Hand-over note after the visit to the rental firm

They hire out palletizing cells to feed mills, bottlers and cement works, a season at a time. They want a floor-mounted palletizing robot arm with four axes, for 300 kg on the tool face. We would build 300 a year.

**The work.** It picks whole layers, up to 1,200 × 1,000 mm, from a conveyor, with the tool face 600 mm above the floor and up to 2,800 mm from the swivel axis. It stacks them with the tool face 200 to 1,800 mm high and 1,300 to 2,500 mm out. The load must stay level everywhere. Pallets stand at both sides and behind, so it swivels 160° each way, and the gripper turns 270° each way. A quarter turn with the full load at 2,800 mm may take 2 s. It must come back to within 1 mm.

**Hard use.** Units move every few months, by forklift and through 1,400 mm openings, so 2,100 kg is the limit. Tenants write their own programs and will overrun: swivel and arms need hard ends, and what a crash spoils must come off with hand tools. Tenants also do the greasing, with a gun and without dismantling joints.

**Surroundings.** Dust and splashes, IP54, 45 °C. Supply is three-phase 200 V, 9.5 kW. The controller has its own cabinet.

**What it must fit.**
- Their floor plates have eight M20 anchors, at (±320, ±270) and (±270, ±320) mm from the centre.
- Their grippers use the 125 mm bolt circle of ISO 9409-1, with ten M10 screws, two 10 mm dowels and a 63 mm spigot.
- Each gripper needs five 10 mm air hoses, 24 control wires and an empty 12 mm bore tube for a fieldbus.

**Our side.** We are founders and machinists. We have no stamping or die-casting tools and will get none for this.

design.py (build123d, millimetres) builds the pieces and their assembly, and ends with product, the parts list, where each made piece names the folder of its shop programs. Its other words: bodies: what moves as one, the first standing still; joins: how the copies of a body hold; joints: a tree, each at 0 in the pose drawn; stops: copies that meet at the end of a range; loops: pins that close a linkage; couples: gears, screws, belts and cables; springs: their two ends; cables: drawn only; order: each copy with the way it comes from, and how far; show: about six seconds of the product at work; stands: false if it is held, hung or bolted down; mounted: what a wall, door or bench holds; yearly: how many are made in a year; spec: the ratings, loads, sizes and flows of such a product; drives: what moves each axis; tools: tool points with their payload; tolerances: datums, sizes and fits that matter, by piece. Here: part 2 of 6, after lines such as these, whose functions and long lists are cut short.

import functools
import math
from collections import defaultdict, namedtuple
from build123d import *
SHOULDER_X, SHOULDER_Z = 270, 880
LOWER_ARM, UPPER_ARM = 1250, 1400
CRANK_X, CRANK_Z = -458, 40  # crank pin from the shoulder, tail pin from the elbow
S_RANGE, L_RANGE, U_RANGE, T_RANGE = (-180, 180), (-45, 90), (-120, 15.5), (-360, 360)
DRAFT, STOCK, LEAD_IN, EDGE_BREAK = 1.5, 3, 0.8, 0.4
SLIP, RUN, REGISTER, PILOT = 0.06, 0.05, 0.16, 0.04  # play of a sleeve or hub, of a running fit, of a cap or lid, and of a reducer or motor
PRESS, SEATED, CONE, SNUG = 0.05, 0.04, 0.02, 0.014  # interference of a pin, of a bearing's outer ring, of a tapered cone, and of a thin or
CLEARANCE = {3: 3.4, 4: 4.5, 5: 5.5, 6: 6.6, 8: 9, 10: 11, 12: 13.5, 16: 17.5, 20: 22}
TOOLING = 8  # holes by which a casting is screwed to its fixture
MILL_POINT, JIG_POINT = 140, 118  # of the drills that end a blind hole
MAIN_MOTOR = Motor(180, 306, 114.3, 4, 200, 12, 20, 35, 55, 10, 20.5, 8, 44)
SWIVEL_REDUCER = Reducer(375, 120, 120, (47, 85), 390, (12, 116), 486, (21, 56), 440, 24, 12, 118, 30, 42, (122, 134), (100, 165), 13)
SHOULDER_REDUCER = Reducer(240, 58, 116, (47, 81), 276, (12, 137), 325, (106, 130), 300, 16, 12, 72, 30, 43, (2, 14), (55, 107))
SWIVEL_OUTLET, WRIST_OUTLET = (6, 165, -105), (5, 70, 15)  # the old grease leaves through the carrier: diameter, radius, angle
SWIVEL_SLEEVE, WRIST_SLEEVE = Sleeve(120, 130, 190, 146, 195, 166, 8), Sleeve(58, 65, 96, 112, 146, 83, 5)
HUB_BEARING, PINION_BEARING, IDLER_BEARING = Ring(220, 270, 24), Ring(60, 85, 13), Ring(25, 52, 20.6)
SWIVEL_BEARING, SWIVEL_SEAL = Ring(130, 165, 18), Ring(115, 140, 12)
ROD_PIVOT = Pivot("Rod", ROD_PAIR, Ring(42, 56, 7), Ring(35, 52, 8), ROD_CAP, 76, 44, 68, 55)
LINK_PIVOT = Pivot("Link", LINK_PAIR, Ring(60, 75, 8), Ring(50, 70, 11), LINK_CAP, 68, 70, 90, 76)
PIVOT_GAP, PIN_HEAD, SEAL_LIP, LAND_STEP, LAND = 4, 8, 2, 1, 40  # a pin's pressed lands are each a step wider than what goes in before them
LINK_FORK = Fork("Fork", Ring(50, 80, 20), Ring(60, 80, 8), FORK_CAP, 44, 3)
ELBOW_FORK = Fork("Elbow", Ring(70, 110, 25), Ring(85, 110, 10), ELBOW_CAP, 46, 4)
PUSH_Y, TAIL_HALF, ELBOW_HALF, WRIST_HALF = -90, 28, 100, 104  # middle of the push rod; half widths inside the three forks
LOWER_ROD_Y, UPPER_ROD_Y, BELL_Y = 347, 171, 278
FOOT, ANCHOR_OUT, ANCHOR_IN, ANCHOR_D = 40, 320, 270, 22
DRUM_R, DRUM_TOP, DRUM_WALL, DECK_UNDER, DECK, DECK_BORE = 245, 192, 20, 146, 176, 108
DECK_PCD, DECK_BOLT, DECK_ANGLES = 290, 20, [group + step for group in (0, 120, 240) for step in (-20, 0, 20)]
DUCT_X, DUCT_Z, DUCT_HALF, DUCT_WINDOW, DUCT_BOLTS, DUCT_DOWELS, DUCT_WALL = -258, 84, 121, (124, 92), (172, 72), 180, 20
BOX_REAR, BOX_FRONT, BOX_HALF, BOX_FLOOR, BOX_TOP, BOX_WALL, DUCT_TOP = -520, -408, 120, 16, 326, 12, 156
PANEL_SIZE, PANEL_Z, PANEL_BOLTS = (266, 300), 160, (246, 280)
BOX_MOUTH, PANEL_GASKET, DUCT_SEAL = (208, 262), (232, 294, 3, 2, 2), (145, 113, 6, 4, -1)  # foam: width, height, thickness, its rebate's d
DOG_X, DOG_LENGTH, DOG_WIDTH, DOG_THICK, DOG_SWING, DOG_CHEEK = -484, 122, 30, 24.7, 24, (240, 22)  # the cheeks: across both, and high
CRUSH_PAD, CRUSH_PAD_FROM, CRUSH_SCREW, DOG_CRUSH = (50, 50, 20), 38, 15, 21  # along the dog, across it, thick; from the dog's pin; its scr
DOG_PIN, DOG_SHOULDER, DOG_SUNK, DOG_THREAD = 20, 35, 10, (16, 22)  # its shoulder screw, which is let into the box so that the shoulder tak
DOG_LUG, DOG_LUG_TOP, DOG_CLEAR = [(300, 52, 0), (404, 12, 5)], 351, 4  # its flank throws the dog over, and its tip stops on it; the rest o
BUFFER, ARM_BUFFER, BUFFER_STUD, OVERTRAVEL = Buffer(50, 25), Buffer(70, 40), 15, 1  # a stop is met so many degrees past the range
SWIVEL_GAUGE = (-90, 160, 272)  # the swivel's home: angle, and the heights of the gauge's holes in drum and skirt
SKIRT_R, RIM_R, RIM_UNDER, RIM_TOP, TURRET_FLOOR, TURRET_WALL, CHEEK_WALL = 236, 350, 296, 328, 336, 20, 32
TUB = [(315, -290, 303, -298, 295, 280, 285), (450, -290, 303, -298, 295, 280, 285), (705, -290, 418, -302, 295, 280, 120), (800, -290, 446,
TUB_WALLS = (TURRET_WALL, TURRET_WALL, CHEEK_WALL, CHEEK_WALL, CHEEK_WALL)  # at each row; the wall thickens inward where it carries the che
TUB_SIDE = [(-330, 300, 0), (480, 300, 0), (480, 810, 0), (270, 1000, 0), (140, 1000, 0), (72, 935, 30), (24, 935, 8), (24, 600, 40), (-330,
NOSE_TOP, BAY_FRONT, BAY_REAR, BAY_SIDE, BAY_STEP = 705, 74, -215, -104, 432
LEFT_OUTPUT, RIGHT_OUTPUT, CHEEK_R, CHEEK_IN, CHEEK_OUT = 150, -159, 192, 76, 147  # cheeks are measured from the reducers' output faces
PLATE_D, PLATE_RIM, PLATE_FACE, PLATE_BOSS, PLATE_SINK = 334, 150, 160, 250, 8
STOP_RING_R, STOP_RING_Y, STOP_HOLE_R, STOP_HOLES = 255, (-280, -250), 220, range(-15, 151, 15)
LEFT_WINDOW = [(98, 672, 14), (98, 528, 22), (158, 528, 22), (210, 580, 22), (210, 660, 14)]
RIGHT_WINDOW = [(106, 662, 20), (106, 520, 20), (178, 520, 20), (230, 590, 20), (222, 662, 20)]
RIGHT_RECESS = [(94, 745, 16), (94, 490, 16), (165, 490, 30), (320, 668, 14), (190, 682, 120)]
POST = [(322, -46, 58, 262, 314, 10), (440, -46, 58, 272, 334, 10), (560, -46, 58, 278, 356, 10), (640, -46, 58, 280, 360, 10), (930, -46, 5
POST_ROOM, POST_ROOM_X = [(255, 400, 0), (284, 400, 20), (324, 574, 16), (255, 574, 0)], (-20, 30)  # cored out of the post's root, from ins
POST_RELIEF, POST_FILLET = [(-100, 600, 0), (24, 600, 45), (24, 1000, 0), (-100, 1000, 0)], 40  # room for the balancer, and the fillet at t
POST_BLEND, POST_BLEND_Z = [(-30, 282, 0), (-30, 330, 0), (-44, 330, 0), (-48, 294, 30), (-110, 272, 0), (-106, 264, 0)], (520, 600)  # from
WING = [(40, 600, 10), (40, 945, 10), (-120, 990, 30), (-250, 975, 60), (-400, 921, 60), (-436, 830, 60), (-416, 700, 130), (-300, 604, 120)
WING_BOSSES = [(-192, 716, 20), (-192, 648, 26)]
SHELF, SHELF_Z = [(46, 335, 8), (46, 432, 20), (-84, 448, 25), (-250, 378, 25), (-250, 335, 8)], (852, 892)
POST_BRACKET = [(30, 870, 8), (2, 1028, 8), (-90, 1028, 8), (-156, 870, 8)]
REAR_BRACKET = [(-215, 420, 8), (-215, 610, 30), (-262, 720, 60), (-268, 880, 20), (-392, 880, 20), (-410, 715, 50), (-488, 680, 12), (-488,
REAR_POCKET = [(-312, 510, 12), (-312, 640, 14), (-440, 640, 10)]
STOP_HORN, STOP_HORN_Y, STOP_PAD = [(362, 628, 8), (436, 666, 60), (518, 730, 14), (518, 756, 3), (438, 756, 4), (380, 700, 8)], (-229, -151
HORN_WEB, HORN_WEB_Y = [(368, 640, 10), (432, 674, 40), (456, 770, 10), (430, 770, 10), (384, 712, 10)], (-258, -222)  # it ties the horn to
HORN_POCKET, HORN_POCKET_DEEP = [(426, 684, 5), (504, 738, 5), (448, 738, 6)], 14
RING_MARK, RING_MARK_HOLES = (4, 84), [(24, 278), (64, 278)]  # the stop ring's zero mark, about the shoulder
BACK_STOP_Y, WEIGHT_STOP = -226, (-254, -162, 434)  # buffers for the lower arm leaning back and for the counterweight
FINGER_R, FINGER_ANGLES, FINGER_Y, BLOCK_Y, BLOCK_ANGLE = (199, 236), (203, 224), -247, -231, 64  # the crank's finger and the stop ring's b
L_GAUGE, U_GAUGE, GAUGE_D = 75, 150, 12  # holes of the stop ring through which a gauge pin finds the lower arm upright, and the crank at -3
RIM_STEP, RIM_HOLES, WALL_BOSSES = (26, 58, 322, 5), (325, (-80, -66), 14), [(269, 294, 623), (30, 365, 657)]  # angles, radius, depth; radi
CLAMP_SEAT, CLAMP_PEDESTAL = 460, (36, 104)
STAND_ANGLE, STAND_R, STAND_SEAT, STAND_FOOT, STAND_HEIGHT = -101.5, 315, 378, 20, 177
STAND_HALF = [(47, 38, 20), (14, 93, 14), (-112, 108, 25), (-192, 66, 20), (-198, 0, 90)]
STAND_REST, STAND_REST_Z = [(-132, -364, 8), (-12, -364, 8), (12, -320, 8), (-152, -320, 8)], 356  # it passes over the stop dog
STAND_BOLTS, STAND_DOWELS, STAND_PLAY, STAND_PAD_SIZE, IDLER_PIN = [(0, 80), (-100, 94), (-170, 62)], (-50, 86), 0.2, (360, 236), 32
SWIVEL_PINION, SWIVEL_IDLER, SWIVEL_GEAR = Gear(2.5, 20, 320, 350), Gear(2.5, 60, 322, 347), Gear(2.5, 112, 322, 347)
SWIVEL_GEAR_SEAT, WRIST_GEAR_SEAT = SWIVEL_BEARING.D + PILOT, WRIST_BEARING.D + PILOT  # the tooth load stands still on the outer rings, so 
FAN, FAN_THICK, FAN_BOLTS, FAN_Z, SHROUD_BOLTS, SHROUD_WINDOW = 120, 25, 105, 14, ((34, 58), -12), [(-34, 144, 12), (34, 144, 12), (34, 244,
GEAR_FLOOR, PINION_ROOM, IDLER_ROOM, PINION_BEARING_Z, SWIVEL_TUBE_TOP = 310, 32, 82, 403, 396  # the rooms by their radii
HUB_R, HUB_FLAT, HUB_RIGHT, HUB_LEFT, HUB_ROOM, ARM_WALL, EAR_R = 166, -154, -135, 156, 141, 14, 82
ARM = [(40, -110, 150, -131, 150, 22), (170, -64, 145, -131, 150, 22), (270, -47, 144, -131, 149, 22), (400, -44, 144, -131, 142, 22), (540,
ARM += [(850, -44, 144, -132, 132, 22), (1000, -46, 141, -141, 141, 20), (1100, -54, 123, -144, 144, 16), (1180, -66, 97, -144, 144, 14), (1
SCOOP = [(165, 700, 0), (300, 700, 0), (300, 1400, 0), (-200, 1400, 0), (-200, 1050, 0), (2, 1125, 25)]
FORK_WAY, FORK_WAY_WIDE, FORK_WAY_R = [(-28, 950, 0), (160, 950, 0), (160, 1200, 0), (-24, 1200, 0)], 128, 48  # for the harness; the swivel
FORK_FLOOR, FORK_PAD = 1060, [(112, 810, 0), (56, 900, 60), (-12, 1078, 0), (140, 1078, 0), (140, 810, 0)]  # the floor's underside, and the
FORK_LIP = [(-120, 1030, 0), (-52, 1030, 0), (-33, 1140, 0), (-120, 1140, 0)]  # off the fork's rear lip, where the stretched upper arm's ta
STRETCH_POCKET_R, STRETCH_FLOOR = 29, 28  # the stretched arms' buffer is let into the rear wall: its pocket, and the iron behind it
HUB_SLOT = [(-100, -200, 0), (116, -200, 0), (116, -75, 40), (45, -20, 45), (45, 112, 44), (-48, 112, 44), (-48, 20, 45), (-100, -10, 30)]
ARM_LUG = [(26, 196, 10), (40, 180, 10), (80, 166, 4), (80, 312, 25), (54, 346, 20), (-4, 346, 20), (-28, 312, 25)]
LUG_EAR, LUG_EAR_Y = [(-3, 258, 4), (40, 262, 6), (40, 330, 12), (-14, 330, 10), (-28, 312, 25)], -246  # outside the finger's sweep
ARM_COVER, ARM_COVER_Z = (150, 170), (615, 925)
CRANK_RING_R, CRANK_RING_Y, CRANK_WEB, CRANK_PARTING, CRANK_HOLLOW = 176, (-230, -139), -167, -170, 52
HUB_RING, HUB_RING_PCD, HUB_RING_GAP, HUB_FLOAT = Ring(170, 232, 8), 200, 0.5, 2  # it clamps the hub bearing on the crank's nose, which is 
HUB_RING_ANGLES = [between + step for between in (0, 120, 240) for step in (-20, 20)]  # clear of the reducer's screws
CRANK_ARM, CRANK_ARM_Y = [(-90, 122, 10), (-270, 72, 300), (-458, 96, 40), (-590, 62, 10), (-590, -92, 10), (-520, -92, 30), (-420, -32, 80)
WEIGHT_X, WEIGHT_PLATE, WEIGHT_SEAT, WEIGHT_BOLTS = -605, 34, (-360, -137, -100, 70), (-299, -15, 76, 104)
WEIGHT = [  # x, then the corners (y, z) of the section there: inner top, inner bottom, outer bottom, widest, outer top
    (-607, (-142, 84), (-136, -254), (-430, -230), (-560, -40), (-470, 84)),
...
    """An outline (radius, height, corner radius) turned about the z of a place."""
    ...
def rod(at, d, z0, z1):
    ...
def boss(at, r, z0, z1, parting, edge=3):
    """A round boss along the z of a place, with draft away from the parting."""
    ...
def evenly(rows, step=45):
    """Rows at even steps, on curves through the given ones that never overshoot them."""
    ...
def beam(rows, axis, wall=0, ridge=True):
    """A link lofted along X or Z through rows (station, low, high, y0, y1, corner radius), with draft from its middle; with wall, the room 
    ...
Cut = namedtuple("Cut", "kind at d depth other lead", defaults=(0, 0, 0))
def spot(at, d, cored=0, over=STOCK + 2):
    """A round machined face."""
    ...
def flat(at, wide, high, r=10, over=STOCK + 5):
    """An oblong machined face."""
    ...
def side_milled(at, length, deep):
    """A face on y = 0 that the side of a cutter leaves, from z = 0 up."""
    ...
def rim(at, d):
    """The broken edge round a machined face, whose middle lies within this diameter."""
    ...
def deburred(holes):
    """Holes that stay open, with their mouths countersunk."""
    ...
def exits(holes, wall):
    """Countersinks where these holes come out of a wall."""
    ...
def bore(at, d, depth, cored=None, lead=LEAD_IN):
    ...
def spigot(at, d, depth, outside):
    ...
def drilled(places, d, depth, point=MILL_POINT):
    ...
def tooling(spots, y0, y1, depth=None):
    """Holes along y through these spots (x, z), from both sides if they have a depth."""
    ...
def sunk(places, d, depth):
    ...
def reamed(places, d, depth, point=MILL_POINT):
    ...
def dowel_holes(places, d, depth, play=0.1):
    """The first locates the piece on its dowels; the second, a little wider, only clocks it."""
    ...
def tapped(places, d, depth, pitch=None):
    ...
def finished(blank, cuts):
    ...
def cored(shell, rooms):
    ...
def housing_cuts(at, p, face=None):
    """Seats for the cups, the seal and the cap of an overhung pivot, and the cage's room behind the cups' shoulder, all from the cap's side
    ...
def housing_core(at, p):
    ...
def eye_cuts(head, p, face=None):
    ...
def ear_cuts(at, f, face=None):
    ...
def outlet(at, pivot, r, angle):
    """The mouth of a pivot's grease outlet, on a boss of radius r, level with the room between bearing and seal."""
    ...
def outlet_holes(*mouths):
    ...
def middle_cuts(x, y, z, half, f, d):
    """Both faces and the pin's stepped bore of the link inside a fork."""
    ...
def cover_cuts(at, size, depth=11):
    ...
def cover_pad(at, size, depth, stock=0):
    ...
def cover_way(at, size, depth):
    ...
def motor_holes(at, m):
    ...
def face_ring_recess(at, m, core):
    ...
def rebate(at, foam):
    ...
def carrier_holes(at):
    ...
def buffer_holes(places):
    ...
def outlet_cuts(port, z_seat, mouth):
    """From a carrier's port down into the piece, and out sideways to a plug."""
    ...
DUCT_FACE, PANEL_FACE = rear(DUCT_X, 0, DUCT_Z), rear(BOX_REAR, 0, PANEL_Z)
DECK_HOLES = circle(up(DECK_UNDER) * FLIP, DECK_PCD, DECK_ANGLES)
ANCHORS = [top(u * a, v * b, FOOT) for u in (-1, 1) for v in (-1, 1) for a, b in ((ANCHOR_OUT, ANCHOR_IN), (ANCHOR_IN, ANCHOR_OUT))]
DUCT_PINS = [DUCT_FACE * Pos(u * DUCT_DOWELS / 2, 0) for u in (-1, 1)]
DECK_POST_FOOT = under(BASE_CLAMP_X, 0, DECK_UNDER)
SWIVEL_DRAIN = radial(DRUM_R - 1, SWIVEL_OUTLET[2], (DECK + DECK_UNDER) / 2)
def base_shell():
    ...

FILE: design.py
@functools.cache
def base_rooms():
    with BuildPart() as room:
        add(spun([(0, -STOCK - 2), (DRUM_R - DRUM_WALL + 2, -STOCK - 2), (DRUM_R - DRUM_WALL - 2, DECK_UNDER - STOCK, 14), (0, DECK_UNDER - STOCK)]))
        rib = prism([(DRUM_R, 20), (DRUM_R, DECK), (95, DECK), (95, DECK_UNDER - 18), (185, 95)], -8, 8)
        add([Rot(0, 0, a) * rib for a in (45, 75, 285, 315)], mode=Mode.SUBTRACT)
        add(rod(HERE, DECK_BORE, DECK_UNDER - 10, DECK + 8))
        add(prism(window(*DUCT_WINDOW, 20, 0, DUCT_Z), DUCT_X - 12, -190, "X"))
    drains = [rod(Pos(u * 100, v * 272), 36, -STOCK - 2, FOOT + 16) for u in (-1, 1) for v in (-1, 1)]
    return [room.part, rod(HERE, SWIVEL_REDUCER.out - 2 * STOCK, DECK + STOCK, DECK + 9), *drains]


def base_cuts():
    cuts = flat(under(0, 0, 0), 800, 800, 40) + rim(under(0, 0, 0), 800) + spot(DECK_HOLES, 36) + drilled(DECK_HOLES, CLEARANCE[DECK_BOLT], DECK - DECK_UNDER + STOCK + 2)
    cuts += bore(up(DECK + 6), SWIVEL_REDUCER.out + PILOT, 6, DECK_BORE) + outlet_cuts(SWIVEL_OUTLET, DECK, SWIVEL_DRAIN)
    cuts += spot(DECK_POST_FOOT, 24) + tapped([DECK_POST_FOOT], 8, POST_THREAD + 2) + reamed([radial(DRUM_R - 1, *SWIVEL_GAUGE[:2])], 8, 10)
    cuts += deburred(drilled(ANCHORS, ANCHOR_D, FOOT + STOCK + 1) + reamed([top(x, 300, FOOT) for x in (-220, 220)], 20, FOOT + 1) + reamed([top(ANCHOR_OUT, -ANCHOR_OUT, FOOT)], 12, FOOT + 1))
    cuts += deburred(tapped([top(u * a, v * b, FOOT) for u in (-1, 1) for v in (-1, 1) for a, b in ((285, 232), (245, 268))], 16, 26))  # for the shipping brackets
    return cuts + flat(DUCT_FACE, 2 * DUCT_HALF + 10, 190) + tapped(corners(DUCT_FACE, *DUCT_BOLTS), 16, 29) + reamed(DUCT_PINS, 20 - SEATED, 21, JIG_POINT)  # P7, so that the dowels stay in the base


def make_base():
    return finished(cored(base_shell(), base_rooms()), base_cuts())


DOG_SEAT = top(DOG_X, 0, BOX_TOP)
CRUSH_FLOOR = DOG_SEAT * up(DOG_CHEEK[1]) * Rot(0, DRAFT, 0) * up(-CRUSH_PAD[2])  # the pads' pockets are cast, and their floor falls with the draft
CRUSH_SEATS = {side: CRUSH_FLOOR * Rot(0, 0, side * DOG_SWING) * Pos(CRUSH_PAD_FROM + CRUSH_PAD[0] / 2, side * (DOG_WIDTH + CRUSH_PAD[1]) / 2) for side in (1, -1)}
CRUSH_HOLES = [at * Pos(0, side * CRUSH_SCREW) for side, at in CRUSH_SEATS.items()]
BOX_EARTH = rear(BOX_FRONT - BOX_WALL - 10, -82, 262) * Rot(0, 0, -90)
PANEL_HOLES = [PANEL_FACE * Pos(u * PANEL_BOLTS[0] / 2, v * PANEL_BOLTS[1] / 6) for u in (-1, 1) for v in (-3, -1, 1, 3)]


@functools.cache
def connector_box_shell():
    parting = BOX_REAR - STOCK
    with BuildPart() as shell:
        add(slab(window(PANEL_SIZE[0] + 4, PANEL_SIZE[1] + 4, 12, 0, PANEL_Z), parting, BOX_REAR + 18, parting, 3, "X"))
        add(slab(oblong(-BOX_HALF - 2, BOX_HALF + 2, BOX_FLOOR - 3, BOX_TOP - 1, 14), parting, BOX_FRONT, parting, 8, "X"))
        add(slab(oblong(-DUCT_HALF, DUCT_HALF, BOX_FLOOR - 1, DUCT_TOP + 4, 14), parting, DUCT_X + STOCK, parting, 3, "X"))
        add(slab(oblong(-62, 62, BOX_TOP - 10, BOX_TOP + 34, 8), parting, DOG_X - 24, parting, 5, "X"))  # guard behind the stop dog
        add(slab(oblong(-14, 14, BOX_TOP - 10, BOX_TOP + 5, 4), parting, DOG_X + 22, parting, 0, "X"))  # its seat
        tan, flank = math.tan(math.radians(DOG_SWING + DOG_CRUSH)), DOG_WIDTH / 2 / math.cos(math.radians(DOG_SWING + DOG_CRUSH))
        notch = DOG_SEAT * prism(mirrored([(-26, 26.5, 0), ((28 - flank) / tan, 28, 0), (90, flank + 90 * tan, 0)]), -30, 30, "Z")
        pockets = [at * prism(oblong(-CRUSH_PAD[0] / 2 - 1, 90, -CRUSH_PAD[1] / 2, CRUSH_PAD[1] / 2, 2), 0, 30, "Z") for at in CRUSH_SEATS.values()]  # open to the front, where the crushed metal goes
        add(slab(oblong(-DOG_CHEEK[0] / 2, DOG_CHEEK[0] / 2, BOX_TOP - 20, BOX_TOP + DOG_CHEEK[1], 8), parting, BOX_FRONT - 0.5, parting, 3, "X") - [notch, *pockets])  # the cheeks that back its pads
    return shell.part


@functools.cache
def connector_box_rooms():
    lip, half = BOX_REAR + 12, BOX_HALF - BOX_WALL
    with BuildPart() as room:
        add(prism(window(*BOX_MOUTH, 14, 0, PANEL_Z), BOX_REAR - STOCK - 2, lip + 2, "X"))
        add(slab(oblong(-half, half, BOX_FLOOR + BOX_WALL - 2, BOX_TOP - 35, 14), lip, BOX_FRONT - BOX_WALL, lip, 6, "X"))
        add(slab(oblong(-half + 0.5, half - 0.5, BOX_FLOOR + BOX_WALL - 1, DUCT_TOP - BOX_WALL + 3, 12), lip, DUCT_X - DUCT_WALL - STOCK, lip, 2, "X"))
        add(prism(window(*DUCT_WINDOW, 20, 0, DUCT_Z), DUCT_X - 30, DUCT_X + STOCK + 2, "X"))
        add(boss(BOX_EARTH, 13, -12, 0, -12, 2), mode=Mode.SUBTRACT)
    return [room.part]


def connector_box_cuts():
    inside = corners(DUCT_FACE * up(DUCT_WALL), *DUCT_BOLTS)
    cuts = flat(PANEL_FACE * Pos(0, 25), 300, 390, 25) + rim(PANEL_FACE, 390) + rebate(PANEL_FACE, PANEL_GASKET) + tapped(PANEL_HOLES, 6, 12) + tapped([BOX_EARTH], 6, 12)
    cuts += flat(DUCT_FACE * FLIP, 250, 170, 25) + rebate(DUCT_FACE * FLIP, DUCT_SEAL) + sunk([at * up(STOCK) for at in inside], 25, STOCK) + drilled(inside, CLEARANCE[16], DUCT_WALL + STOCK + 1)
    cuts += dowel_holes([at * FLIP for at in DUCT_PINS], 20, DUCT_WALL + STOCK + 1)
    cuts += tapped(CRUSH_HOLES, 6, 13) + drilled([DOG_SEAT], DOG_PIN, DOG_SUNK, JIG_POINT) + tapped([DOG_SEAT], DOG_THREAD[0], DOG_SUNK + DOG_THREAD[1] + 10)
    return cuts + side_milled(Location(Plane((DOG_X - 22, 0, BOX_TOP), (0, 1, 0), (1, 0, 0))), 50, BOX_FRONT - DOG_X + 28)


def make_connector_box():
    return finished(cored(connector_box_shell(), connector_box_rooms()), connector_box_cuts())


# ================================================================ turret
DRIVES = [SHOULDER * LEFT_DRIVE, SHOULDER * RIGHT_DRIVE]
SWIVEL_SEAT = DECK + SWIVEL_REDUCER.flange_z[1]
SWIVEL_ROOF = DECK + SWIVEL_SLEEVE.top - SWIVEL_BEARING.w
STAND_HOLES = [Pos(x, side * y) for x, y in STAND_BOLTS for side in (1, -1)]
STAND_PINS = [Pos(STAND_DOWELS[0], side * STAND_DOWELS[1]) for side in (1, -1)]
STAND_PIN_HOLES = reamed([STAND * at * under(0, 0, RIM_UNDER - STAND_SEAT) for at in STAND_PINS], 10, STAND_SEAT - RIM_UNDER + STOCK + 2)  # from below, like the centre gear's bearing seat
STAND_PAD = Pos(BAY_FRONT - 6 - STAND_PAD_SIZE[1] / 2, BAY_SIDE - 6 - STAND_PAD_SIZE[0] / 2, STAND_SEAT) * Rot(0, 0, 90)
FRONT_STOP, RING_FACE = top(STOP_PAD[0], sum(STOP_HORN_Y) / 2, STOP_PAD[1]), SHOULDER * right(0, STOP_RING_Y[0], 0)
RANGE_STOPS = deburred(drilled(circle(RING_FACE, 2 * STOP_HOLE_R, [a for a in STOP_HOLES if a not in (L_GAUGE, U_GAUGE)]), GAUGE_D, 32))  # for stops that narrow the range
RING_EXITS = exits(RANGE_STOPS, STOP_RING_Y[1] - STOP_RING_Y[0])
FLOOR_DRAINS = drilled(circle(up(RIM_TOP + 10), 524, [-20, 20, 135]), TOOLING, 44)
WING_PADS = [left(x, CAN_Y + BRACKET_OUT + 2, z) for x, z, _ in WING_BOSSES]
POST_OUTLET = outlet(POST_PIVOT, ROD_PIVOT, ROD_BOSS_R + 1, -135)
SWIVEL_VENT, CLAMP_FEET = Rot(0, 0, 150) * top(120, 0, SWIVEL_ROOF + 19), [top(CLAMP_X, side * CLAMP_Y, CLAMP_SEAT) for side in (1, -1)]


def tub(walls):
    wires = []
    for (z, x0, x1, y0, y1, r0, r1), wall in zip(TUB, walls):
        points = [(x0 + wall, y0 + wall, r0 - wall), (x1 - wall, y0 + wall, r1 - wall), (x1 - wall, y1 - wall, r1 - wall), (x0 + wall, y1 - wall, r0 - wall)]
        wires.append(outline(points, lambda x, y: Vector(x, y, max(z, TURRET_FLOOR * bool(wall)) + bool(wall) * (z > SHOULDER_Z))))
    return Solid.make_loft(wires, ruled=True)


def motor_bay(wall):
    side = [(BAY_FRONT + wall, TURRET_FLOOR - 9 - wall), (BAY_FRONT + wall, 1100), (-400, 1100), (-400, BAY_STEP - wall), (BAY_REAR - wall, BAY_STEP - wall, 10), (BAY_REAR - wall, TURRET_FLOOR - 9 - wall)]
    return prism(side, -420, BAY_SIDE + wall)

@functools.cache
def turret_shell():
    inner_left, inner_right = LEFT_OUTPUT + CHEEK_IN, RIGHT_OUTPUT - CHEEK_IN
    finger_sweep = rod(SHOULDER * left(0, 0, 0), 2 * FINGER_R[1] + 12, STOP_RING_Y[1], -190)
    with BuildPart() as shell:
        add(tub([0] * len(TUB)))
        add(motor_bay(0), mode=Mode.SUBTRACT)
        add(tub(TUB_WALLS).cut(motor_bay(TURRET_WALL)), mode=Mode.SUBTRACT)
        add(prism(TUB_SIDE, -400, 400), mode=Mode.INTERSECT)
        add(prism([(inner_right, NOSE_TOP, 25), (inner_left, NOSE_TOP, 25), (inner_left, 1100), (inner_right, 1100)], -100, 600, "X"), mode=Mode.SUBTRACT)
        add(finger_sweep & prism(oblong(0, SHOULDER_X, 0, 1200, 0), -300, 0), mode=Mode.SUBTRACT)
        foot = [(0, SWIVEL_SEAT - STOCK), (SKIRT_R, SWIVEL_SEAT - STOCK), (SKIRT_R + 2, RIM_UNDER, 8), (RIM_R, RIM_UNDER, 4), (RIM_R, RIM_TOP, 6), (316, RIM_TOP, 10), (296, RIM_TOP + 10)]
        add(spun([*foot, (196, RIM_TOP + 10, 12), (176, SWIVEL_ROOF + 19, 16), (97, SWIVEL_ROOF + 19, 4), (94, SWIVEL_ROOF + 36, 4), (0, SWIVEL_ROOF + 36)]))
        add(prism(sector(RIM_STEP[2] + 12, RIM_R + 30, *RIM_STEP[:2], 0), RIM_TOP - RIM_STEP[3], RIM_TOP + 2, "Z"), mode=Mode.SUBTRACT)
        add(prism(mirrored(DOG_LUG), RIM_UNDER + 4, DOG_LUG_TOP, "Z", 2))
        add(prism(window(*CLAMP_PEDESTAL, 16, CLAMP_X), SWIVEL_ROOF + 10, CLAMP_SEAT, "Z", 3))
        add(STAND * prism(mirrored(STAND_HALF), RIM_UNDER + 2 - STAND_SEAT, -1, "Z") - spun(oblong(-DOG_X - DOG_LENGTH - DOG_CLEAR, RIM_R + 60, RIM_UNDER, STAND_REST_Z, 0)))  # clear of the stop dog
        add(prism(STAND_REST, STAND_REST_Z, STAND_SEAT - 2, "Z"))  # it rests here on the fixture
        add(STAND * prism(mirrored(STAND_HALF), -1, STOCK, "Z") & STAND_PAD * prism(window(STAND_PAD_SIZE[0] - 2, STAND_PAD_SIZE[1] - 2, 49), -2, STOCK + 1, "Z"))
        for at in DRIVES:
            add(spun([(0, CHEEK_IN), (CHEEK_R, CHEEK_IN, 8), (CHEEK_R, CHEEK_OUT, 10), (0, CHEEK_OUT)], at))
        ring = spun([(0, STOP_RING_Y[0]), (STOP_RING_R, STOP_RING_Y[0], 4), (STOP_RING_R, STOP_RING_Y[1], 4), (0, STOP_RING_Y[1])], SHOULDER * left(0, 0, 0))
        add(ring & SHOULDER * prism([(0, -20), (150, -120), (300, -110), (300, 300), (-300, 300), (-300, 170), (-150, 40)], -300, -200))
        add(SHOULDER * prism(oblong(*RING_MARK, STOP_RING_R - 30, STOP_RING_R + 40, 6), STOP_RING_Y[0] + 2, STOP_RING_Y[1] - 2, "Y", 3))  # zero mark
        add(prism(STOP_HORN, *STOP_HORN_Y, "Y", 4) - prism(HORN_POCKET, STOP_HORN_Y[1] - HORN_POCKET_DEEP, 0))
        add(prism(HORN_WEB, *HORN_WEB_Y, "Y", 8))
        block = prism(window(BUFFER.d + 4, BUFFER.d + 18, 6, 0, -9), -60, 0, "Z")  # flush with its buffer where the crank passes
        ear = prism(oblong(-BUFFER.d / 2 - 1, 84, STOP_RING_Y[0] + 1 - BACK_STOP_Y, STOP_RING_Y[1] - 1 - BACK_STOP_Y, 4), -59, -1, "Z")
        add((BACK_STOP * block - finger_sweep + BACK_STOP * ear) & prism(oblong(BAY_FRONT - 41, SHOULDER_X, SHOULDER_Z, 1200, 0), -300, 0))  # the back stop, clear of the motor bay's cutter
        add(SHOULDER * prism(sector(CHEEK_R - 4, FINGER_R[1] + 6, BLOCK_ANGLE, FINGER_ANGLES[0] + U_RANGE[0] - OVERTRAVEL, 2), STOP_RING_Y[1] - 2, BLOCK_Y))
        add(rod(Pos(*WEIGHT_STOP[:2]), BUFFER.d + 4, RIM_TOP - 2, WEIGHT_STOP[2]))
        add(beam(POST, "Z", ridge=False).cut(prism(POST_RELIEF, 200, CAN_Y + BRACKET_IN + 1, "Y", POST_FILLET)))
        add(prism(POST_BLEND, *POST_BLEND_Z, "Z"))
        add(prism(WING, CAN_Y + BRACKET_IN, CAN_Y + BRACKET_OUT - 6, "Y", 7))
        add(prism(SHELF, *SHELF_Z, "Z", 6))
        add(prism(POST_BRACKET, LOWER_ROD_Y + 30, LOWER_ROD_Y + 78, "Y", 6))
        add(boss(POST_PIVOT, ROD_BOSS_R + 1, -ROD_PIVOT.housing, STOCK, -ROD_PIVOT.housing / 2))
        add(prism(REAR_BRACKET, CAN_Y - BRACKET_OUT + 3, CAN_Y - BRACKET_IN - 2, "Y", 5))
        for at in TRUNNIONS:
            add(boss(at, TRUNNION_BOSS_R, BRACKET_IN - BRACKET_OUT - 0.5 * (at is TRUNNIONS[0]), STOCK, -20, 2))
        add(boss(TRUNNION_SCREW, 11, -6, 0, -6, 1))
        add([boss(left(*at), 13, -22, 0, -22, 2) for at in WALL_BOSSES])
        add([boss(at, r, -10, 0, -10, 3) for at, (*_, r) in zip(WING_PADS, WING_BOSSES)])
    return shell.part


@functools.cache
def turret_rooms():
    s, p = SHOULDER_REDUCER, SWIVEL_REDUCER
    chamber = [(0, SWIVEL_SEAT - 6), (p.pilot / 2 - STOCK, SWIVEL_SEAT - 6), (p.pilot / 2 - STOCK, DECK + p.case[1] + 2), (178, DECK + p.case[1] + 2), (176, 314, 3), (150, 322), (150, SWIVEL_ROOF, 4)]
    chamber += [(SWIVEL_SEAL.D / 2 - STOCK, SWIVEL_ROOF), (SWIVEL_SEAL.D / 2 - STOCK, SWIVEL_ROOF + 40), (0, SWIVEL_ROOF + 40)]
    rooms = [spun(chamber)] + [rod(STAND * Pos(x, 0), 2 * r, GEAR_FLOOR - STAND_SEAT, STOCK + 2) for x, r in ((0, PINION_ROOM), (IDLER_X, IDLER_ROOM))]  # gear rooms
    rooms += [spun([(0, CHEEK_IN - 2), (s.pilot / 2 - STOCK, CHEEK_IN - 2), (s.pilot / 2 - STOCK, s.flange_z[0] + STOCK), (PLATE_D / 2 + 2 - STOCK, s.flange_z[0] + STOCK), (PLATE_D / 2 + 2 - STOCK, CHEEK_OUT + 2), (0, CHEEK_OUT + 2)], at) for at in DRIVES]
    rooms += [prism(LEFT_WINDOW, 200, 305), prism(RIGHT_WINDOW, -310, -200), prism(RIGHT_RECESS, -310, -295), prism(REAR_POCKET, -50, 10), prism(POST_ROOM, *POST_ROOM_X, "X", 10)]
    return rooms + [housing_core(POST_PIVOT, ROD_PIVOT)] + [rod(at, TRUNNION_SEAT - 2 * STOCK, -40, 5) for at in TRUNNIONS]


def turret_cuts():
    s, p, seat = SHOULDER_REDUCER, SWIVEL_REDUCER, under(0, 0, SWIVEL_SEAT)
    cuts = spot(seat, 2 * SKIRT_R + 8, p.pilot - 2 * STOCK) + bore(seat, p.pilot + PILOT, p.case[1] - p.flange_z[1] + 2) + tapped(circle(seat, p.pcd, p.count), p.bolt, 29)
    roof = under(0, 0, SWIVEL_ROOF)
    cuts += bore(roof, SWIVEL_GEAR_SEAT, SWIVEL_BEARING.w, SWIVEL_SEAL.D - 2 * STOCK) + bore(roof, SWIVEL_SEAL.D, 37, lead=0)
    for at in DRIVES:
        cuts += spot(at * up(s.flange_z[0]), PLATE_D - 4, s.pilot - 2 * STOCK) + bore(at * up(CHEEK_OUT), PLATE_D + 4, CHEEK_OUT - s.flange_z[0])
        cuts += bore(at * up(s.flange_z[0]), s.pilot + PILOT, s.flange_z[0] - CHEEK_IN + 1)
        cuts += tapped(circle(at * up(s.flange_z[0]), s.pcd, s.count), s.bolt, s.flange_z[0] - CHEEK_IN + 4)
    cuts += housing_cuts(POST_PIVOT, ROD_PIVOT) + rim(POST_PIVOT, 2 * ROD_BOSS_R) + outlet_holes(POST_OUTLET) + deburred(tapped(WING_PADS, 12, 18))
    for at in TRUNNIONS:
        cuts += spot(at, 2 * TRUNNION_BOSS_R + 4, TRUNNION_SEAT - 2 * STOCK) + rim(at, 2 * TRUNNION_BOSS_R) + bore(at, TRUNNION_SEAT, BRACKET_OUT - BRACKET_IN + 1)
    cuts += tapped(circle(TRUNNIONS[0], TRUNNION_PCD, 6), 8, 19) + tapped([TRUNNION_SCREW], 8, TRUNNION_LOCK + 4) + deburred(tapped([left(*at) for at in WALL_BOSSES], 8, 12))
    cuts += deburred(reamed(circle(RING_FACE, 2 * STOP_HOLE_R, [L_GAUGE]), GAUGE_D, BLOCK_Y - STOP_RING_Y[0] + 2) + reamed(circle(RING_FACE, 2 * STOP_HOLE_R, [U_GAUGE]), GAUGE_D, 32))
    cuts += deburred(tapped([SHOULDER * right(x, STOP_RING_Y[0] + 2, z) for x, z in RING_MARK_HOLES], 8, 29))
    cuts += reamed([radial(SKIRT_R + 1.5, SWIVEL_GAUGE[0], SWIVEL_GAUGE[2])], 8, 10) + drilled(circle(up(RIM_TOP), 2 * RIM_HOLES[0], RIM_HOLES[1]), RIM_HOLES[2], RIM_TOP - RIM_UNDER + 1)
    cuts += flat(STAND_PAD, *STAND_PAD_SIZE, 50, STOCK + 1) + tapped([STAND * h for h in STAND_HOLES], 10, 23) + STAND_PIN_HOLES
    return cuts + buffer_holes([FRONT_STOP, top(*WEIGHT_STOP), BACK_STOP]) + tapped([SWIVEL_VENT], 10, 22, 1) + tapped(CLAMP_FEET, 8, 14)


def make_turret():
    return finished(cored(turret_shell(), turret_rooms()), turret_cuts() + RANGE_STOPS + RING_EXITS + FLOOR_DRAINS)


STAND_TOP = up(STAND_HEIGHT)
STAND_NIPPLE, IDLER_SEAT = Pos(-150, 0, STAND_FOOT), Pos(IDLER_X, 0, SWIVEL_IDLER.high + 4 - STAND_SEAT) * FLIP
SHROUD_HOLES = [[side(x, 0, SHROUD_BOLTS[1]) * up(MAIN_MOTOR.square / 2) for x in SHROUD_BOLTS[0]] for side in (left, right)]


@functools.cache
def motor_stand_shell():
    half = MAIN_MOTOR.square / 2
    with BuildPart() as shell:
        add(prism(mirrored(STAND_HALF), -STOCK, STAND_FOOT + STOCK, "Z"))
        add(spun([(0, 5), (44, 5), (54, STAND_FOOT + 2), (54, 80, 40), (68, 140, 20), (68, STAND_HEIGHT - 10), (0, STAND_HEIGHT - 10)]))
        add(prism([(half, half, 14), (22, half, 6), (0, half - 30, 14), (-22, half, 6), (-half, half, 14), (-half, -half, 14), (-22, -half, 6), (0, 30 - half, 14), (22, -half, 6), (half, -half, 14)], STAND_HEIGHT - 24, STAND_HEIGHT + STOCK, "Z"))
        add([Rot(0, 0, a) * prism([(40, 10), (92, 10), (92, 70), (86, STAND_HEIGHT - 20), (40, STAND_HEIGHT - 20)], -6, 6) for a in (135, -135)])
        add(boss(Pos(IDLER_X, 0) * FLIP, 30, 0, STAND_SEAT - SWIVEL_IDLER.high - 4, 0))
    return shell.part


def motor_stand_rooms():
    seat = PINION_BEARING_Z - STAND_SEAT
    return [spun([(0, -5), (40, -5), (40, seat + 22), (45, seat + 28), (45, 85), (54, 135), (54, STAND_HEIGHT + 5), (0, STAND_HEIGHT + 5)])]


def motor_stand_cuts():
    seat, foot = PINION_BEARING_Z - STAND_SEAT, [h * up(STAND_FOOT) for h in STAND_HOLES]
    cuts = [Cut("spigot", IDLER_SEAT, 62, STAND_SEAT - SWIVEL_IDLER.high - 4, 320, 0)]
    cuts += dowel_holes([h * FLIP for h in STAND_PINS], 10, 13, STAND_PLAY)
    cuts += flat(STAND_TOP, 196, 196, 10) + bore(STAND_TOP, MAIN_MOTOR.pilot + PILOT, 8, 108) + tapped(motor_holes(STAND_TOP, MAIN_MOTOR), 12, 28)
    cuts += bore(up(seat + 29), PINION_BEARING.D + PILOT, 31, 80, 0)  # the motor's own bearings locate the pinion; this ring floats, 2 off the floor
    cuts += sunk([at * up(STOCK) for at in [*foot, STAND_NIPPLE]], 20, STOCK) + drilled(foot, CLEARANCE[10], STAND_FOOT + STOCK + 1) + tapped([STAND_NIPPLE], 10, STAND_FOOT + 5, 1)
    cuts += tapped([STAND_TOP * at for side in SHROUD_HOLES for at in side], 6, 13)
    return cuts + bore(IDLER_SEAT, IDLER_PIN, 38, 0)


def make_motor_stand():
    return finished(cored(motor_stand_shell(), motor_stand_rooms()), motor_stand_cuts())


PLATE_PORTS = circle(up(PLATE_FACE), 222, [90, 270])


@functools.cache
def motor_plate_shell():
    z0 = SHOULDER_REDUCER.flange_z[1] - STOCK
    return spun([(0, z0), (PLATE_D / 2, z0), (PLATE_D / 2 - 0.7, PLATE_RIM, 3), (PLATE_BOSS / 2 + 6, PLATE_RIM, 4), (PLATE_BOSS / 2, PLATE_FACE + STOCK), (0, PLATE_FACE + STOCK)])


def motor_plate_rooms():
    s = SHOULDER_REDUCER
    return [spun([(0, s.flange_z[1] - 5), (s.pilot / 2 - STOCK, s.flange_z[1] - 5), (s.pilot / 2 - STOCK, s.case[1] + 1), (54, s.case[1] + 1), (54, PLATE_FACE + 5), (0, PLATE_FACE + 5)])]


def motor_plate_cuts():
    s, face = SHOULDER_REDUCER, up(PLATE_FACE)
    back, holes = up(s.flange_z[1]) * FLIP, circle(up(PLATE_RIM), s.pcd, s.count)
    cuts = spot(back, PLATE_D + 8, s.pilot - 2 * STOCK) + bore(back, s.pilot + PILOT, s.case[1] - s.flange_z[1] + 1) + bore(back, MAIN_MOTOR.pilot + PILOT, PLATE_FACE - s.flange_z[1] + STOCK + 1, 108, 0)
    cuts += spot(face, PLATE_BOSS + 12, 108) + face_ring_recess(face, MAIN_MOTOR, 108) + tapped(motor_holes(face, MAIN_MOTOR), 12, 26) + tapped(PLATE_PORTS, 10, 25, 1)
    return cuts + sunk(holes, 20, PLATE_SINK) + drilled(holes, CLEARANCE[12], 24)


def make_motor_plate():
    return finished(cored(motor_plate_shell(), motor_plate_rooms()), motor_plate_cuts())


# ================================================================ lower arm
ARM_COVERS = [rear(ARM[4][1] - 4, 0, z) for z in ARM_COVER_Z]
ARM_PADS = [left(x, ARM[4][4] + 5, z) for x, z in ((62, 618), (62, 560), (4, 612))]
ELBOW_EARS = ears(0, 0, 0, ELBOW_HALF, ELBOW_FORK)
BALANCER_HEAD = pin_head(BALANCER_PIVOT, LINK_PIVOT)
ARM_TOOLING = tooling([(96, 400), (96, 780), (20, 1150)], -146, 146, 46)
ARM_DRAIN, ELBOW_OUTLETS = right(0, LEFT_OUTPUT - 32, 0), [outlet(up(LOWER_ARM) * at, ELBOW_FORK, EAR_R, angle) for at, angle in zip(ELBOW_EARS, (-60, 60))]


def scoop(wall):
    half = ELBOW_HALF + ELBOW_FORK.gap + 0.8 * wall
    points = [(x - wall * 0.93 * (k in (0, 5)), z - wall * (0.36 if k == 0 else 1), r) for k, (x, z, r) in enumerate(SCOOP)]
    return prism(points, -half, half, "Y", 12)


@functools.cache
def lower_arm_shell():
    lug_face, half = CAN_Y - LINK_PIVOT.housing / 2 - PIVOT_GAP, ELBOW_HALF + ELBOW_FORK.gap
    with BuildPart() as shell:
        add(beam(ARM, "Z"))
        add(scoop(0), mode=Mode.SUBTRACT)
        add(prism(FORK_LIP, -half, half, "Y", 12), mode=Mode.SUBTRACT)
        hub = boss(left(0, 0, 0), HUB_R + 2, HUB_RIGHT - STOCK, HUB_LEFT, 0, 5)
        add(hub.cut(prism(oblong(-200, HUB_FLAT, -200, 200, 0), -200, 200), prism(oblong(-200, -136, -200, 200, 0), lug_face - 1, 200)))
        add([boss(up(LOWER_ARM) * at, EAR_R, 0.5 - ELBOW_FORK.ear, STOCK, -20) for at in ELBOW_EARS])
        add(prism([(-110, 105, 10), (-BALANCER_ARM - 52, 42, 44), (-BALANCER_ARM - 52, -42, 44), (-110, -105, 10)], lug_face - LINK_PIVOT.eye - STOCK, lug_face, "Y", 3))
        add(prism(ARM_LUG, CRANK_RING_Y[0] + 2, HUB_RIGHT + 15, "Y", 3))  # stop lug
        add(prism(LUG_EAR, LUG_EAR_Y, CRANK_RING_Y[0] + 8))
        add([cover_pad(at, ARM_COVER, 14) for at in ARM_COVERS])
        add([boss(at, 15, -8, 0, -8, 2) for at in ARM_PADS])
    return shell.part


@functools.cache
def lower_arm_rooms():
    axis = left(0, 0, 0)
    hub = [(0, HUB_RIGHT - 5), (HUB_BEARING.D / 2 - 9, HUB_RIGHT - 5), (HUB_BEARING.D / 2 - 9, -102), (HUB_ROOM - 4, -102, 6), (HUB_ROOM - 4, LEFT_OUTPUT - 32, 10), (0, LEFT_OUTPUT - 32)]
    inside = beam([(60, -85, 135, -112, 128, 22), (170, -64, 145, -125, 140, 22), *ARM[2:8]], "Z", ARM_WALL, False).cut(scoop(ARM_WALL))
    inside = inside.cut(prism(FORK_PAD, -ELBOW_HALF, ELBOW_HALF, "Y", 10)).split(Plane.XY.offset(FORK_FLOOR), Keep.BOTTOM)
    inside = inside.cut(boss(STRETCH_STOP, STRETCH_POCKET_R + ARM_WALL, -STRETCH_FLOOR, BUFFER.h, BUFFER.h, ARM_WALL))
    pocket = boss(STRETCH_STOP, STRETCH_POCKET_R, 0, BUFFER.h, BUFFER.h)
    slot = prism(HUB_SLOT, 20, 200, "X").fuse(prism(oblong(-98, 114, -220, -60, 20), -125, 30, "X"))
    way = prism(FORK_WAY, -FORK_WAY_WIDE / 2, FORK_WAY_WIDE / 2, "Y", FORK_WAY_R)  # the harness leaves through the floor of the fork
    lug = prism([(38, 222, 8), (58, 222, 8), (58, 322, 12), (4, 322, 8), (-2, 306, 8)], CRANK_RING_Y[0] + 26, -90)
    return [spun(hub, axis), inside, pocket, slot, way, lug, *[cover_way(at, ARM_COVER, 30) for at in ARM_COVERS], rod(axis, SHOULDER_REDUCER.out - 2 * STOCK, LEFT_OUTPUT + STOCK, HUB_LEFT + 2),
            rod(left(0, 0, LOWER_ARM), ELBOW_FORK.bearing.D - 2 * STOCK, -160, 160), rod(BALANCER_HEAD, LINK_PIVOT.seal.d - 2 * STOCK, -LINK_PIVOT.eye - 2, STOCK + 2)]


def lower_arm_cuts():
    side = right(0, HUB_RIGHT, 0)
    cuts = bore(left(0, HUB_LEFT, 0), SHOULDER_REDUCER.out + PILOT, HUB_LEFT - LEFT_OUTPUT, 0) + tapped(carrier_holes(LEFT_DRIVE), 16, 36) + tapped([ARM_DRAIN], 10, 37, 1)
    cuts += spot(side, 2 * HUB_R + 8, HUB_BEARING.D - 18) + bore(side, HUB_BEARING.D + PILOT, HUB_BEARING.w + HUB_FLOAT, HUB_BEARING.D - 18)  # the load stands still on this ring, so it may slide
    cuts += [c for at in ELBOW_EARS for c in ear_cuts(up(LOWER_ARM) * at, ELBOW_FORK)] + flat(BALANCER_HEAD * Pos(-59, 0), 212, 110, 50) + eye_cuts(BALANCER_HEAD, LINK_PIVOT)[1:]
    cuts += buffer_holes([STRETCH_STOP]) + reamed(circle(right(0, CRANK_RING_Y[0] + 2, 0), 2 * STOP_HOLE_R, [L_GAUGE]), GAUGE_D, 14) + outlet_holes(*ELBOW_OUTLETS)
    return cuts + [c for at in ARM_COVERS for c in cover_cuts(at, ARM_COVER)] + tapped(ARM_PADS, 8, 11)


def make_lower_arm():
    return finished(cored(lower_arm_shell(), lower_arm_rooms()), lower_arm_cuts() + ARM_TOOLING)


# ================================================================ crank, counterweight, push rod
CRANK_HEAD = pin_head(CRANK_PIVOT, LINK_PIVOT)
WEIGHT_FACE = front(WEIGHT_X, *WEIGHT_BOLTS[:2])
WEIGHT_HOLES, WEIGHT_PINS = corners(WEIGHT_FACE, *WEIGHT_BOLTS[2:]), [WEIGHT_FACE * Pos(u, 0) for u in (-38, 110)]
CRANK_TOOLING = tooling([(114, 114), (114, -114), (-340, 15), (-535, -62)], *CRANK_RING_Y)
CRANK_HALF = (CRANK_ARM_Y[1] - CRANK_ARM_Y[0]) / 2
CRANK_NOSE = HUB_RIGHT + HUB_BEARING.w - HUB_RING_GAP
CRANK_DRAIN, HUB_RING_SEAT = left(0, HUB_RIGHT, 0), left(0, CRANK_NOSE + HUB_RING_GAP, 0)
HUB_RING_HOLES = circle(HERE, HUB_RING_PCD, HUB_RING_ANGLES)

@functools.cache
def crank_shell():
    axis, (y0, y1), (s0, s1, z0, z1) = left(0, 0, 0), CRANK_RING_Y, WEIGHT_SEAT
    with BuildPart() as shell:
        add(boss(axis, CRANK_RING_R, y0, y1, CRANK_PARTING, 5))
        add(spun([(0, y1 - 1), (120, y1 - 1), (116, HUB_RIGHT + STOCK), (HUB_BEARING.d / 2 + STOCK + 1, HUB_RIGHT + STOCK), (HUB_BEARING.d / 2 + STOCK, CRANK_NOSE + STOCK), (0, CRANK_NOSE + STOCK)], axis))
        add(slab(CRANK_ARM, *CRANK_ARM_Y, CRANK_PARTING, 7))
        add(slab(sector(CRANK_RING_R - 20, FINGER_R[1], FINGER_ANGLES[0] - 0.4, FINGER_ANGLES[1], 4), y0 + 2, CRANK_ARM_Y[1] - 8, CRANK_PARTING))
        add(slab(sector(FINGER_R[0], FINGER_R[1] - 2, FINGER_ANGLES[0], FINGER_ANGLES[1] - 0.5, 3), FINGER_Y, y0 + 3, y0 + 3))
        add(FOLD_STOP * slab(oblong(-BUFFER.d / 2 - 3, BUFFER.d / 2 + 3, -20, STOCK, 3), 1 - CRANK_HALF, CRANK_HALF - 1, 0))
        head = CRANK_HEAD.position.Y
        add(boss(left(CRANK_X, 0, CRANK_Z), LINK_BOSS_R, head - STOCK - 1, head + LINK_PIVOT.eye, CRANK_PARTING))
        seat = prism([(WEIGHT_X - 2.4, s0 - 1), (0, s0 - 1), (0, s1 + 1), (WEIGHT_X - 5.2, s1 + 1), (WEIGHT_X - 5.8, CRANK_PARTING)], z0 - 9, z1 + 9, "Z")
        add(slab(oblong(WEIGHT_X - 20, WEIGHT_X + WEIGHT_PLATE + 7, z0, z1, 10), s0, s1, CRANK_PARTING, 3) & seat)
        lean = SLOPE * (CRANK_PARTING - s0)
        gusset = [[(WEIGHT_X + 20, WEIGHT_BOLTS[1] - t), (x, WEIGHT_BOLTS[1] - t), (x, WEIGHT_BOLTS[1] + t), (WEIGHT_X + 20, WEIGHT_BOLTS[1] + t)] for x, t in ((WEIGHT_X + 95, 14), (WEIGHT_X + 46, 14 - lean))]
        add(Solid.make_loft([outline(g, lambda x, z: Vector(x, y, z)) for g, y in zip(gusset, (CRANK_PARTING, s0 + 8))], ruled=True))
    return shell.part


def crank_rooms():
    y0, r = CRANK_RING_Y[0], SHOULDER_REDUCER.out / 2 - STOCK
    pocket = [(0, y0 - 2), (148, y0 - 2), (145, CRANK_WEB, 3), (r, CRANK_WEB), (r, RIGHT_OUTPUT - STOCK), (0, RIGHT_OUTPUT - STOCK)]
    hollow = [(0, HUB_RIGHT), (CRANK_HOLLOW - 2, HUB_RIGHT, 8), (CRANK_HOLLOW, CRANK_NOSE + STOCK + 2), (0, CRANK_NOSE + STOCK + 2)]
    return [spun(pocket, left(0, 0, 0)), spun(hollow, left(0, 0, 0)), rod(CRANK_HEAD, LINK_PIVOT.seal.d - 2 * STOCK, -LINK_PIVOT.eye - 2, STOCK + 3)]


def crank_cuts():
    nose, seats = left(0, CRANK_NOSE, 0), [Location(Plane((WEIGHT_X + WEIGHT_PLATE, -246, WEIGHT_BOLTS[1] + v), (0, 0, -1), (0, -1, 0))) for v in (-58, 58)]
    cuts = bore(right(0, CRANK_WEB, 0), SHOULDER_REDUCER.out + PILOT, RIGHT_OUTPUT - CRANK_WEB, 0) + tapped(carrier_holes(RIGHT_DRIVE), 16, 30) + eye_cuts(CRANK_HEAD, LINK_PIVOT)
    cuts += spot(nose, HUB_BEARING.d + 14, 2 * CRANK_HOLLOW) + spigot(nose, HUB_BEARING.d + SEATED, CRANK_NOSE - HUB_RIGHT, HUB_BEARING.d + 44)  # the lower arm's load goes round this ring, so it is tight
    cuts += tapped([nose * at for at in HUB_RING_HOLES], 8, 19)
    cuts += tapped([CRANK_DRAIN], 10, 29, 1) + reamed([right(-STOP_HOLE_R, CRANK_ARM_Y[0], 0)], GAUGE_D, 14) + buffer_holes([FOLD_STOP])
    cuts += side_milled(FOLD_STOP * left(0, -CRANK_HALF - 1, 0) * Rot(0, 0, 180), BUFFER.d + 30, 2 * CRANK_HALF + 2)
    cuts += flat(rear(WEIGHT_X, (WEIGHT_SEAT[0] + WEIGHT_SEAT[1]) / 2, WEIGHT_BOLTS[1]), 260, 200, 25, 10) + reamed([at * FLIP for at in WEIGHT_PINS], 12, 16)
    return cuts + [c for at in seats for c in side_milled(at, 80, 115)] + drilled([at * FLIP for at in WEIGHT_HOLES], CLEARANCE[16], WEIGHT_PLATE + 8)


def make_crank():
    return finished(cored(crank_shell(), crank_rooms()), crank_cuts() + CRANK_TOOLING)


@functools.cache
def counterweight_shell():
    rows = evenly([(x, *[c for corner in points for c in corner]) for x, *points in WEIGHT], 32)
    with BuildPart() as shell:
        add(Solid.make_loft([outline([(*row[1 + 2 * k:3 + 2 * k], r) for k, r in enumerate(WEIGHT_RADII)], lambda y, z: Vector(row[0], y, z), True) for row in rows]))
        s0, s1, z0, z1 = WEIGHT_SEAT
        add(slab(oblong(s0 - 6, s1 - 10, z0 - 6, z1 + 4, 20), WEIGHT[0][0], WEIGHT_X + STOCK, WEIGHT[0][0], 0, "X"))
    return shell.part


WEIGHT_MOUTH = front(WEIGHT_X, WEIGHT_WAY[0], WEIGHT_BOLTS[1])
WEIGHT_TOOLING = deburred(drilled([rear(WEIGHT[-1][0], y, z) for y, z in ((-222, -10), (-222, -32), (-258, -30))], TOOLING, 64))


def counterweight_rooms():
    """Its walls are as thick as grey iron is cast; the core's way out lies behind the crank's plate."""
    with BuildPart() as room:
        add(Solid.make_loft([outline([(*corner, 8) for corner in points], lambda y, z: Vector(x, y, z), True) for x, *points in WEIGHT_ROOM], ruled=True))
        add(WEIGHT_MOUTH * prism(window(*WEIGHT_WAY[1:], 20), -70, STOCK + 2, "Z"))
    return [room.part]


def counterweight_cuts():
    return flat(front(WEIGHT_X, -262, WEIGHT_BOLTS[1]), 270, 220, 25) + rim(WEIGHT_MOUTH, 270) + tapped(WEIGHT_HOLES, 16, 36) + dowel_holes(WEIGHT_PINS, 12, 16)


def make_counterweight():
    return finished(cored(counterweight_shell(), counterweight_rooms()), counterweight_cuts() + WEIGHT_TOOLING)


PUSH_FOOT = left(0, PUSH_Y + LINK_PIVOT.housing / 2, 0)
PUSH_OUTLET = outlet(PUSH_FOOT, LINK_PIVOT, LINK_BOSS_R + 1, 90)
PUSH_TOOLING = tooling([(-78, 160), (-228, 360), (-228, 940), (-58, 1130)], PUSH_Y - PUSH_THICK / 2, PUSH_Y + PUSH_THICK / 2)


@functools.cache
def push_rod_shell():
    with BuildPart() as shell:
        add(slab(PUSH_ROD, PUSH_Y - PUSH_THICK / 2, PUSH_Y + PUSH_THICK / 2, PUSH_Y, 7))
        add(boss(PUSH_FOOT, LINK_BOSS_R + 1, -LINK_PIVOT.housing, STOCK, -LINK_PIVOT.housing / 2))
        add(boss(left(0, PUSH_Y, LOWER_ARM), LINK_BOSS_R, -TAIL_HALF - STOCK, TAIL_HALF + STOCK, 0))
    return shell.part


def push_rod_rooms():
    eyes = [housing_core(PUSH_FOOT, LINK_PIVOT), rod(left(0, PUSH_Y, LOWER_ARM), LINK_FORK.bearing.d - 2 * STOCK, -TAIL_HALF - 5, TAIL_HALF + 5)]
    return eyes + [rod(left(x, PUSH_Y, z), d, -PUSH_THICK / 2 - 2, PUSH_THICK / 2 + 2) for x, z, d in PUSH_HOLES]


def push_rod_cuts():
    return housing_cuts(PUSH_FOOT, LINK_PIVOT) + outlet_holes(PUSH_OUTLET) + middle_cuts(0, PUSH_Y, LOWER_ARM, TAIL_HALF, LINK_FORK, 2 * LINK_BOSS_R + 6)


def make_push_rod():
    return finished(cored(push_rod_shell(), push_rod_rooms()), push_rod_cuts() + PUSH_TOOLING)


# ================================================================ upper arm
TAIL_EARS = ears(CRANK_X, PUSH_Y, CRANK_Z, TAIL_HALF, LINK_FORK)
TAIL_OUTLETS = [outlet(at, LINK_FORK, LINK_BOSS_R + 1, 180) for at in TAIL_EARS]
JOINT_FACE = front(JOINT_X, 0, sum(JOINT_Z) / 2)
JOINT_HOLES = [front(JOINT_X, y, z) for y in JOINT_BOLT_Y for z in JOINT_BOLT_Z]
JOINT_PINS = [front(JOINT_X, y, sum(JOINT_Z) / 2) for y in (-88, 88)]
ELBOW_COVER_FACE = right(ELBOW_COVER_AT[0], ELBOW[-1][3] - 2, ELBOW_COVER_AT[1])
FOREARM_COVER_FACE = Pos(FOREARM_COVER_AT[0], 0, FOREARM_COVER_AT[1]) * Rot(0, FOREARM_SLOPE, 0) * FLIP
ELBOW_PAD = left(172, ELBOW[-1][4] + 4, 86)
ELBOW_MARK = right(ELBOW_MARK_AT[0], ELBOW[-1][3] - 4, ELBOW_MARK_AT[1]) * Rot(0, 0, ELBOW_MARK_AT[2])
ELBOW_PAD_HOLES = deburred(tapped([ELBOW_PAD * Pos(0, v) for v in (-15, 15)], 6, 19))
ELBOW_TOOLING, FOREARM_TOOLING = tooling([(-355, 92)], -160, -18, 30), tooling([(440, 94), (1020, 44), (1230, 22)], -92, 92, 34)


@functools.cache
def elbow_housing_shell():
    with BuildPart() as shell:
        add(beam(ELBOW, "X"))
        add([boss(at, LINK_BOSS_R + 1, -2 - LINK_FORK.ear, STOCK, -20) for at in TAIL_EARS])
        add(prism(TAIL_SLOT, PUSH_Y - TAIL_HALF - LINK_FORK.gap, PUSH_Y + TAIL_HALF + LINK_FORK.gap), mode=Mode.SUBTRACT)
        add(boss(left(0, 0, 0), ELBOW_HUB_R + 1, -ELBOW_HALF - STOCK, ELBOW_HALF + STOCK, 0))
        add(prism(ELBOW_BLEND, -ELBOW_BLEND_HALF, ELBOW_BLEND_HALF, "Y", 8))
        add(prism(window(2 * ELBOW_HALF, JOINT_Z[1] - JOINT_Z[0], 12, 0, sum(JOINT_Z) / 2), JOINT_X - 32, JOINT_X + STOCK, "X"))
        add(cover_pad(ELBOW_COVER_FACE, [size - 4 for size in ELBOW_COVER], 10, STOCK))  # the cover overhangs its milled edge
        add(ELBOW_PAD * prism(window(36, 56, 10), -8, 0, "Z", 2))
        add(ELBOW_MARK * prism(window(*ELBOW_MARK_SIZE, 12), -8, 0, "Z", 2))
    return shell.part


@functools.cache
def elbow_housing_rooms():
    with BuildPart() as room:
        add(beam([(-368, 58, 124, -159, -21, 14), (-300, 30, 146, -148, -8, 14), (-235, 26, 162, -120, 22, 16), (-170, 24, 180, -102, 64, 16), *ELBOW[4:-1], (JOINT_X - 34, *ELBOW[-1][1:])], "X", UPPER_WALL + 2, False))
        add(rod(left(0, 0, 0), 2 * ELBOW_HUB_R - 40, -110, 110), mode=Mode.SUBTRACT)
        add(prism(ELBOW_FLOOR, -160, 110), mode=Mode.SUBTRACT)
        add(ELBOW_MARK * prism(window(*ELBOW_MARK_SIZE, 12), -22, 0, "Z", 3), mode=Mode.SUBTRACT)
        add(prism(window(144, 124, 16, 0, sum(JOINT_Z) / 2), JOINT_X - 45, JOINT_X + STOCK + 2, "X"))
    way = prism(mirrored([(x, DRUM_WIDTH / 2, r) for x, r in ELBOW_WAY]), -95, 70, "Z") - rod(left(0, 0, 0), 2 * ELBOW_DRUM, -110, 110)
    return [room.part, way, cover_way(ELBOW_COVER_FACE, ELBOW_COVER, 24), rod(left(0, 0, 0), ELBOW_FORK.bearing.d - 2 * STOCK, -106, 106), rod(left(CRANK_X, PUSH_Y, CRANK_Z), LINK_FORK.bearing.D - 2 * STOCK, -80, 80)]


def elbow_housing_cuts():
    cuts = middle_cuts(0, 0, 0, ELBOW_HALF, ELBOW_FORK, 2 * ELBOW_HUB_R + 6) + [c for at in TAIL_EARS for c in ear_cuts(at, LINK_FORK)] + outlet_holes(*TAIL_OUTLETS)
    cuts += rim([side(0, 0, 0) * up(ELBOW_HALF) for side in (left, right)], 2 * ELBOW_HUB_R)
    cuts += cover_cuts(ELBOW_COVER_FACE, ELBOW_COVER) + deburred(tapped([ELBOW_MARK * Pos(u, 0) for u in (-19, 19)], 10, 12))
    return cuts + flat(ELBOW_COVER_FACE, ELBOW_COVER[0] + 2, ELBOW_COVER[1] + 12) + flat(JOINT_FACE, 230, 244, 25) + tapped(JOINT_HOLES, 12, 24) + reamed(JOINT_PINS, 10, 13)


def make_elbow_housing():
    return finished(cored(elbow_housing_shell(), elbow_housing_rooms()), elbow_housing_cuts() + ELBOW_PAD_HOLES + ELBOW_TOOLING)


@functools.cache
def forearm_shell():
    with BuildPart() as shell:
        add(beam(FOREARM, "X"))
        add(prism(window(2 * ELBOW_HALF, JOINT_Z[1] - JOINT_Z[0], 12, 0, sum(JOINT_Z) / 2), JOINT_X - STOCK, JOINT_X + JOINT_FLANGE, "X"))
        add(boss(left(UPPER_ARM, 0, 0), LINK_BOSS_R + 1, -WRIST_HALF - STOCK, WRIST_HALF + STOCK, 0))
        add(cover_pad(FOREARM_COVER_FACE, FOREARM_COVER, 18))
        wide, high = (size + 2 * FOREARM_RIM[0] for size in FOREARM_HOLE)
        add([Pos(x, 0, z) * Rot(0, slope, 0) * prism(window(wide, high, high / 2 - 1), -FOREARM_RIM[1], 6, "Z", 3) for x, z, slope in FOREARM_HOLES])
        add([prism(FOREARM_RIB, *sorted(side * y for y in FOREARM_RIB_Y)) for side in (1, -1)])
    return shell.part
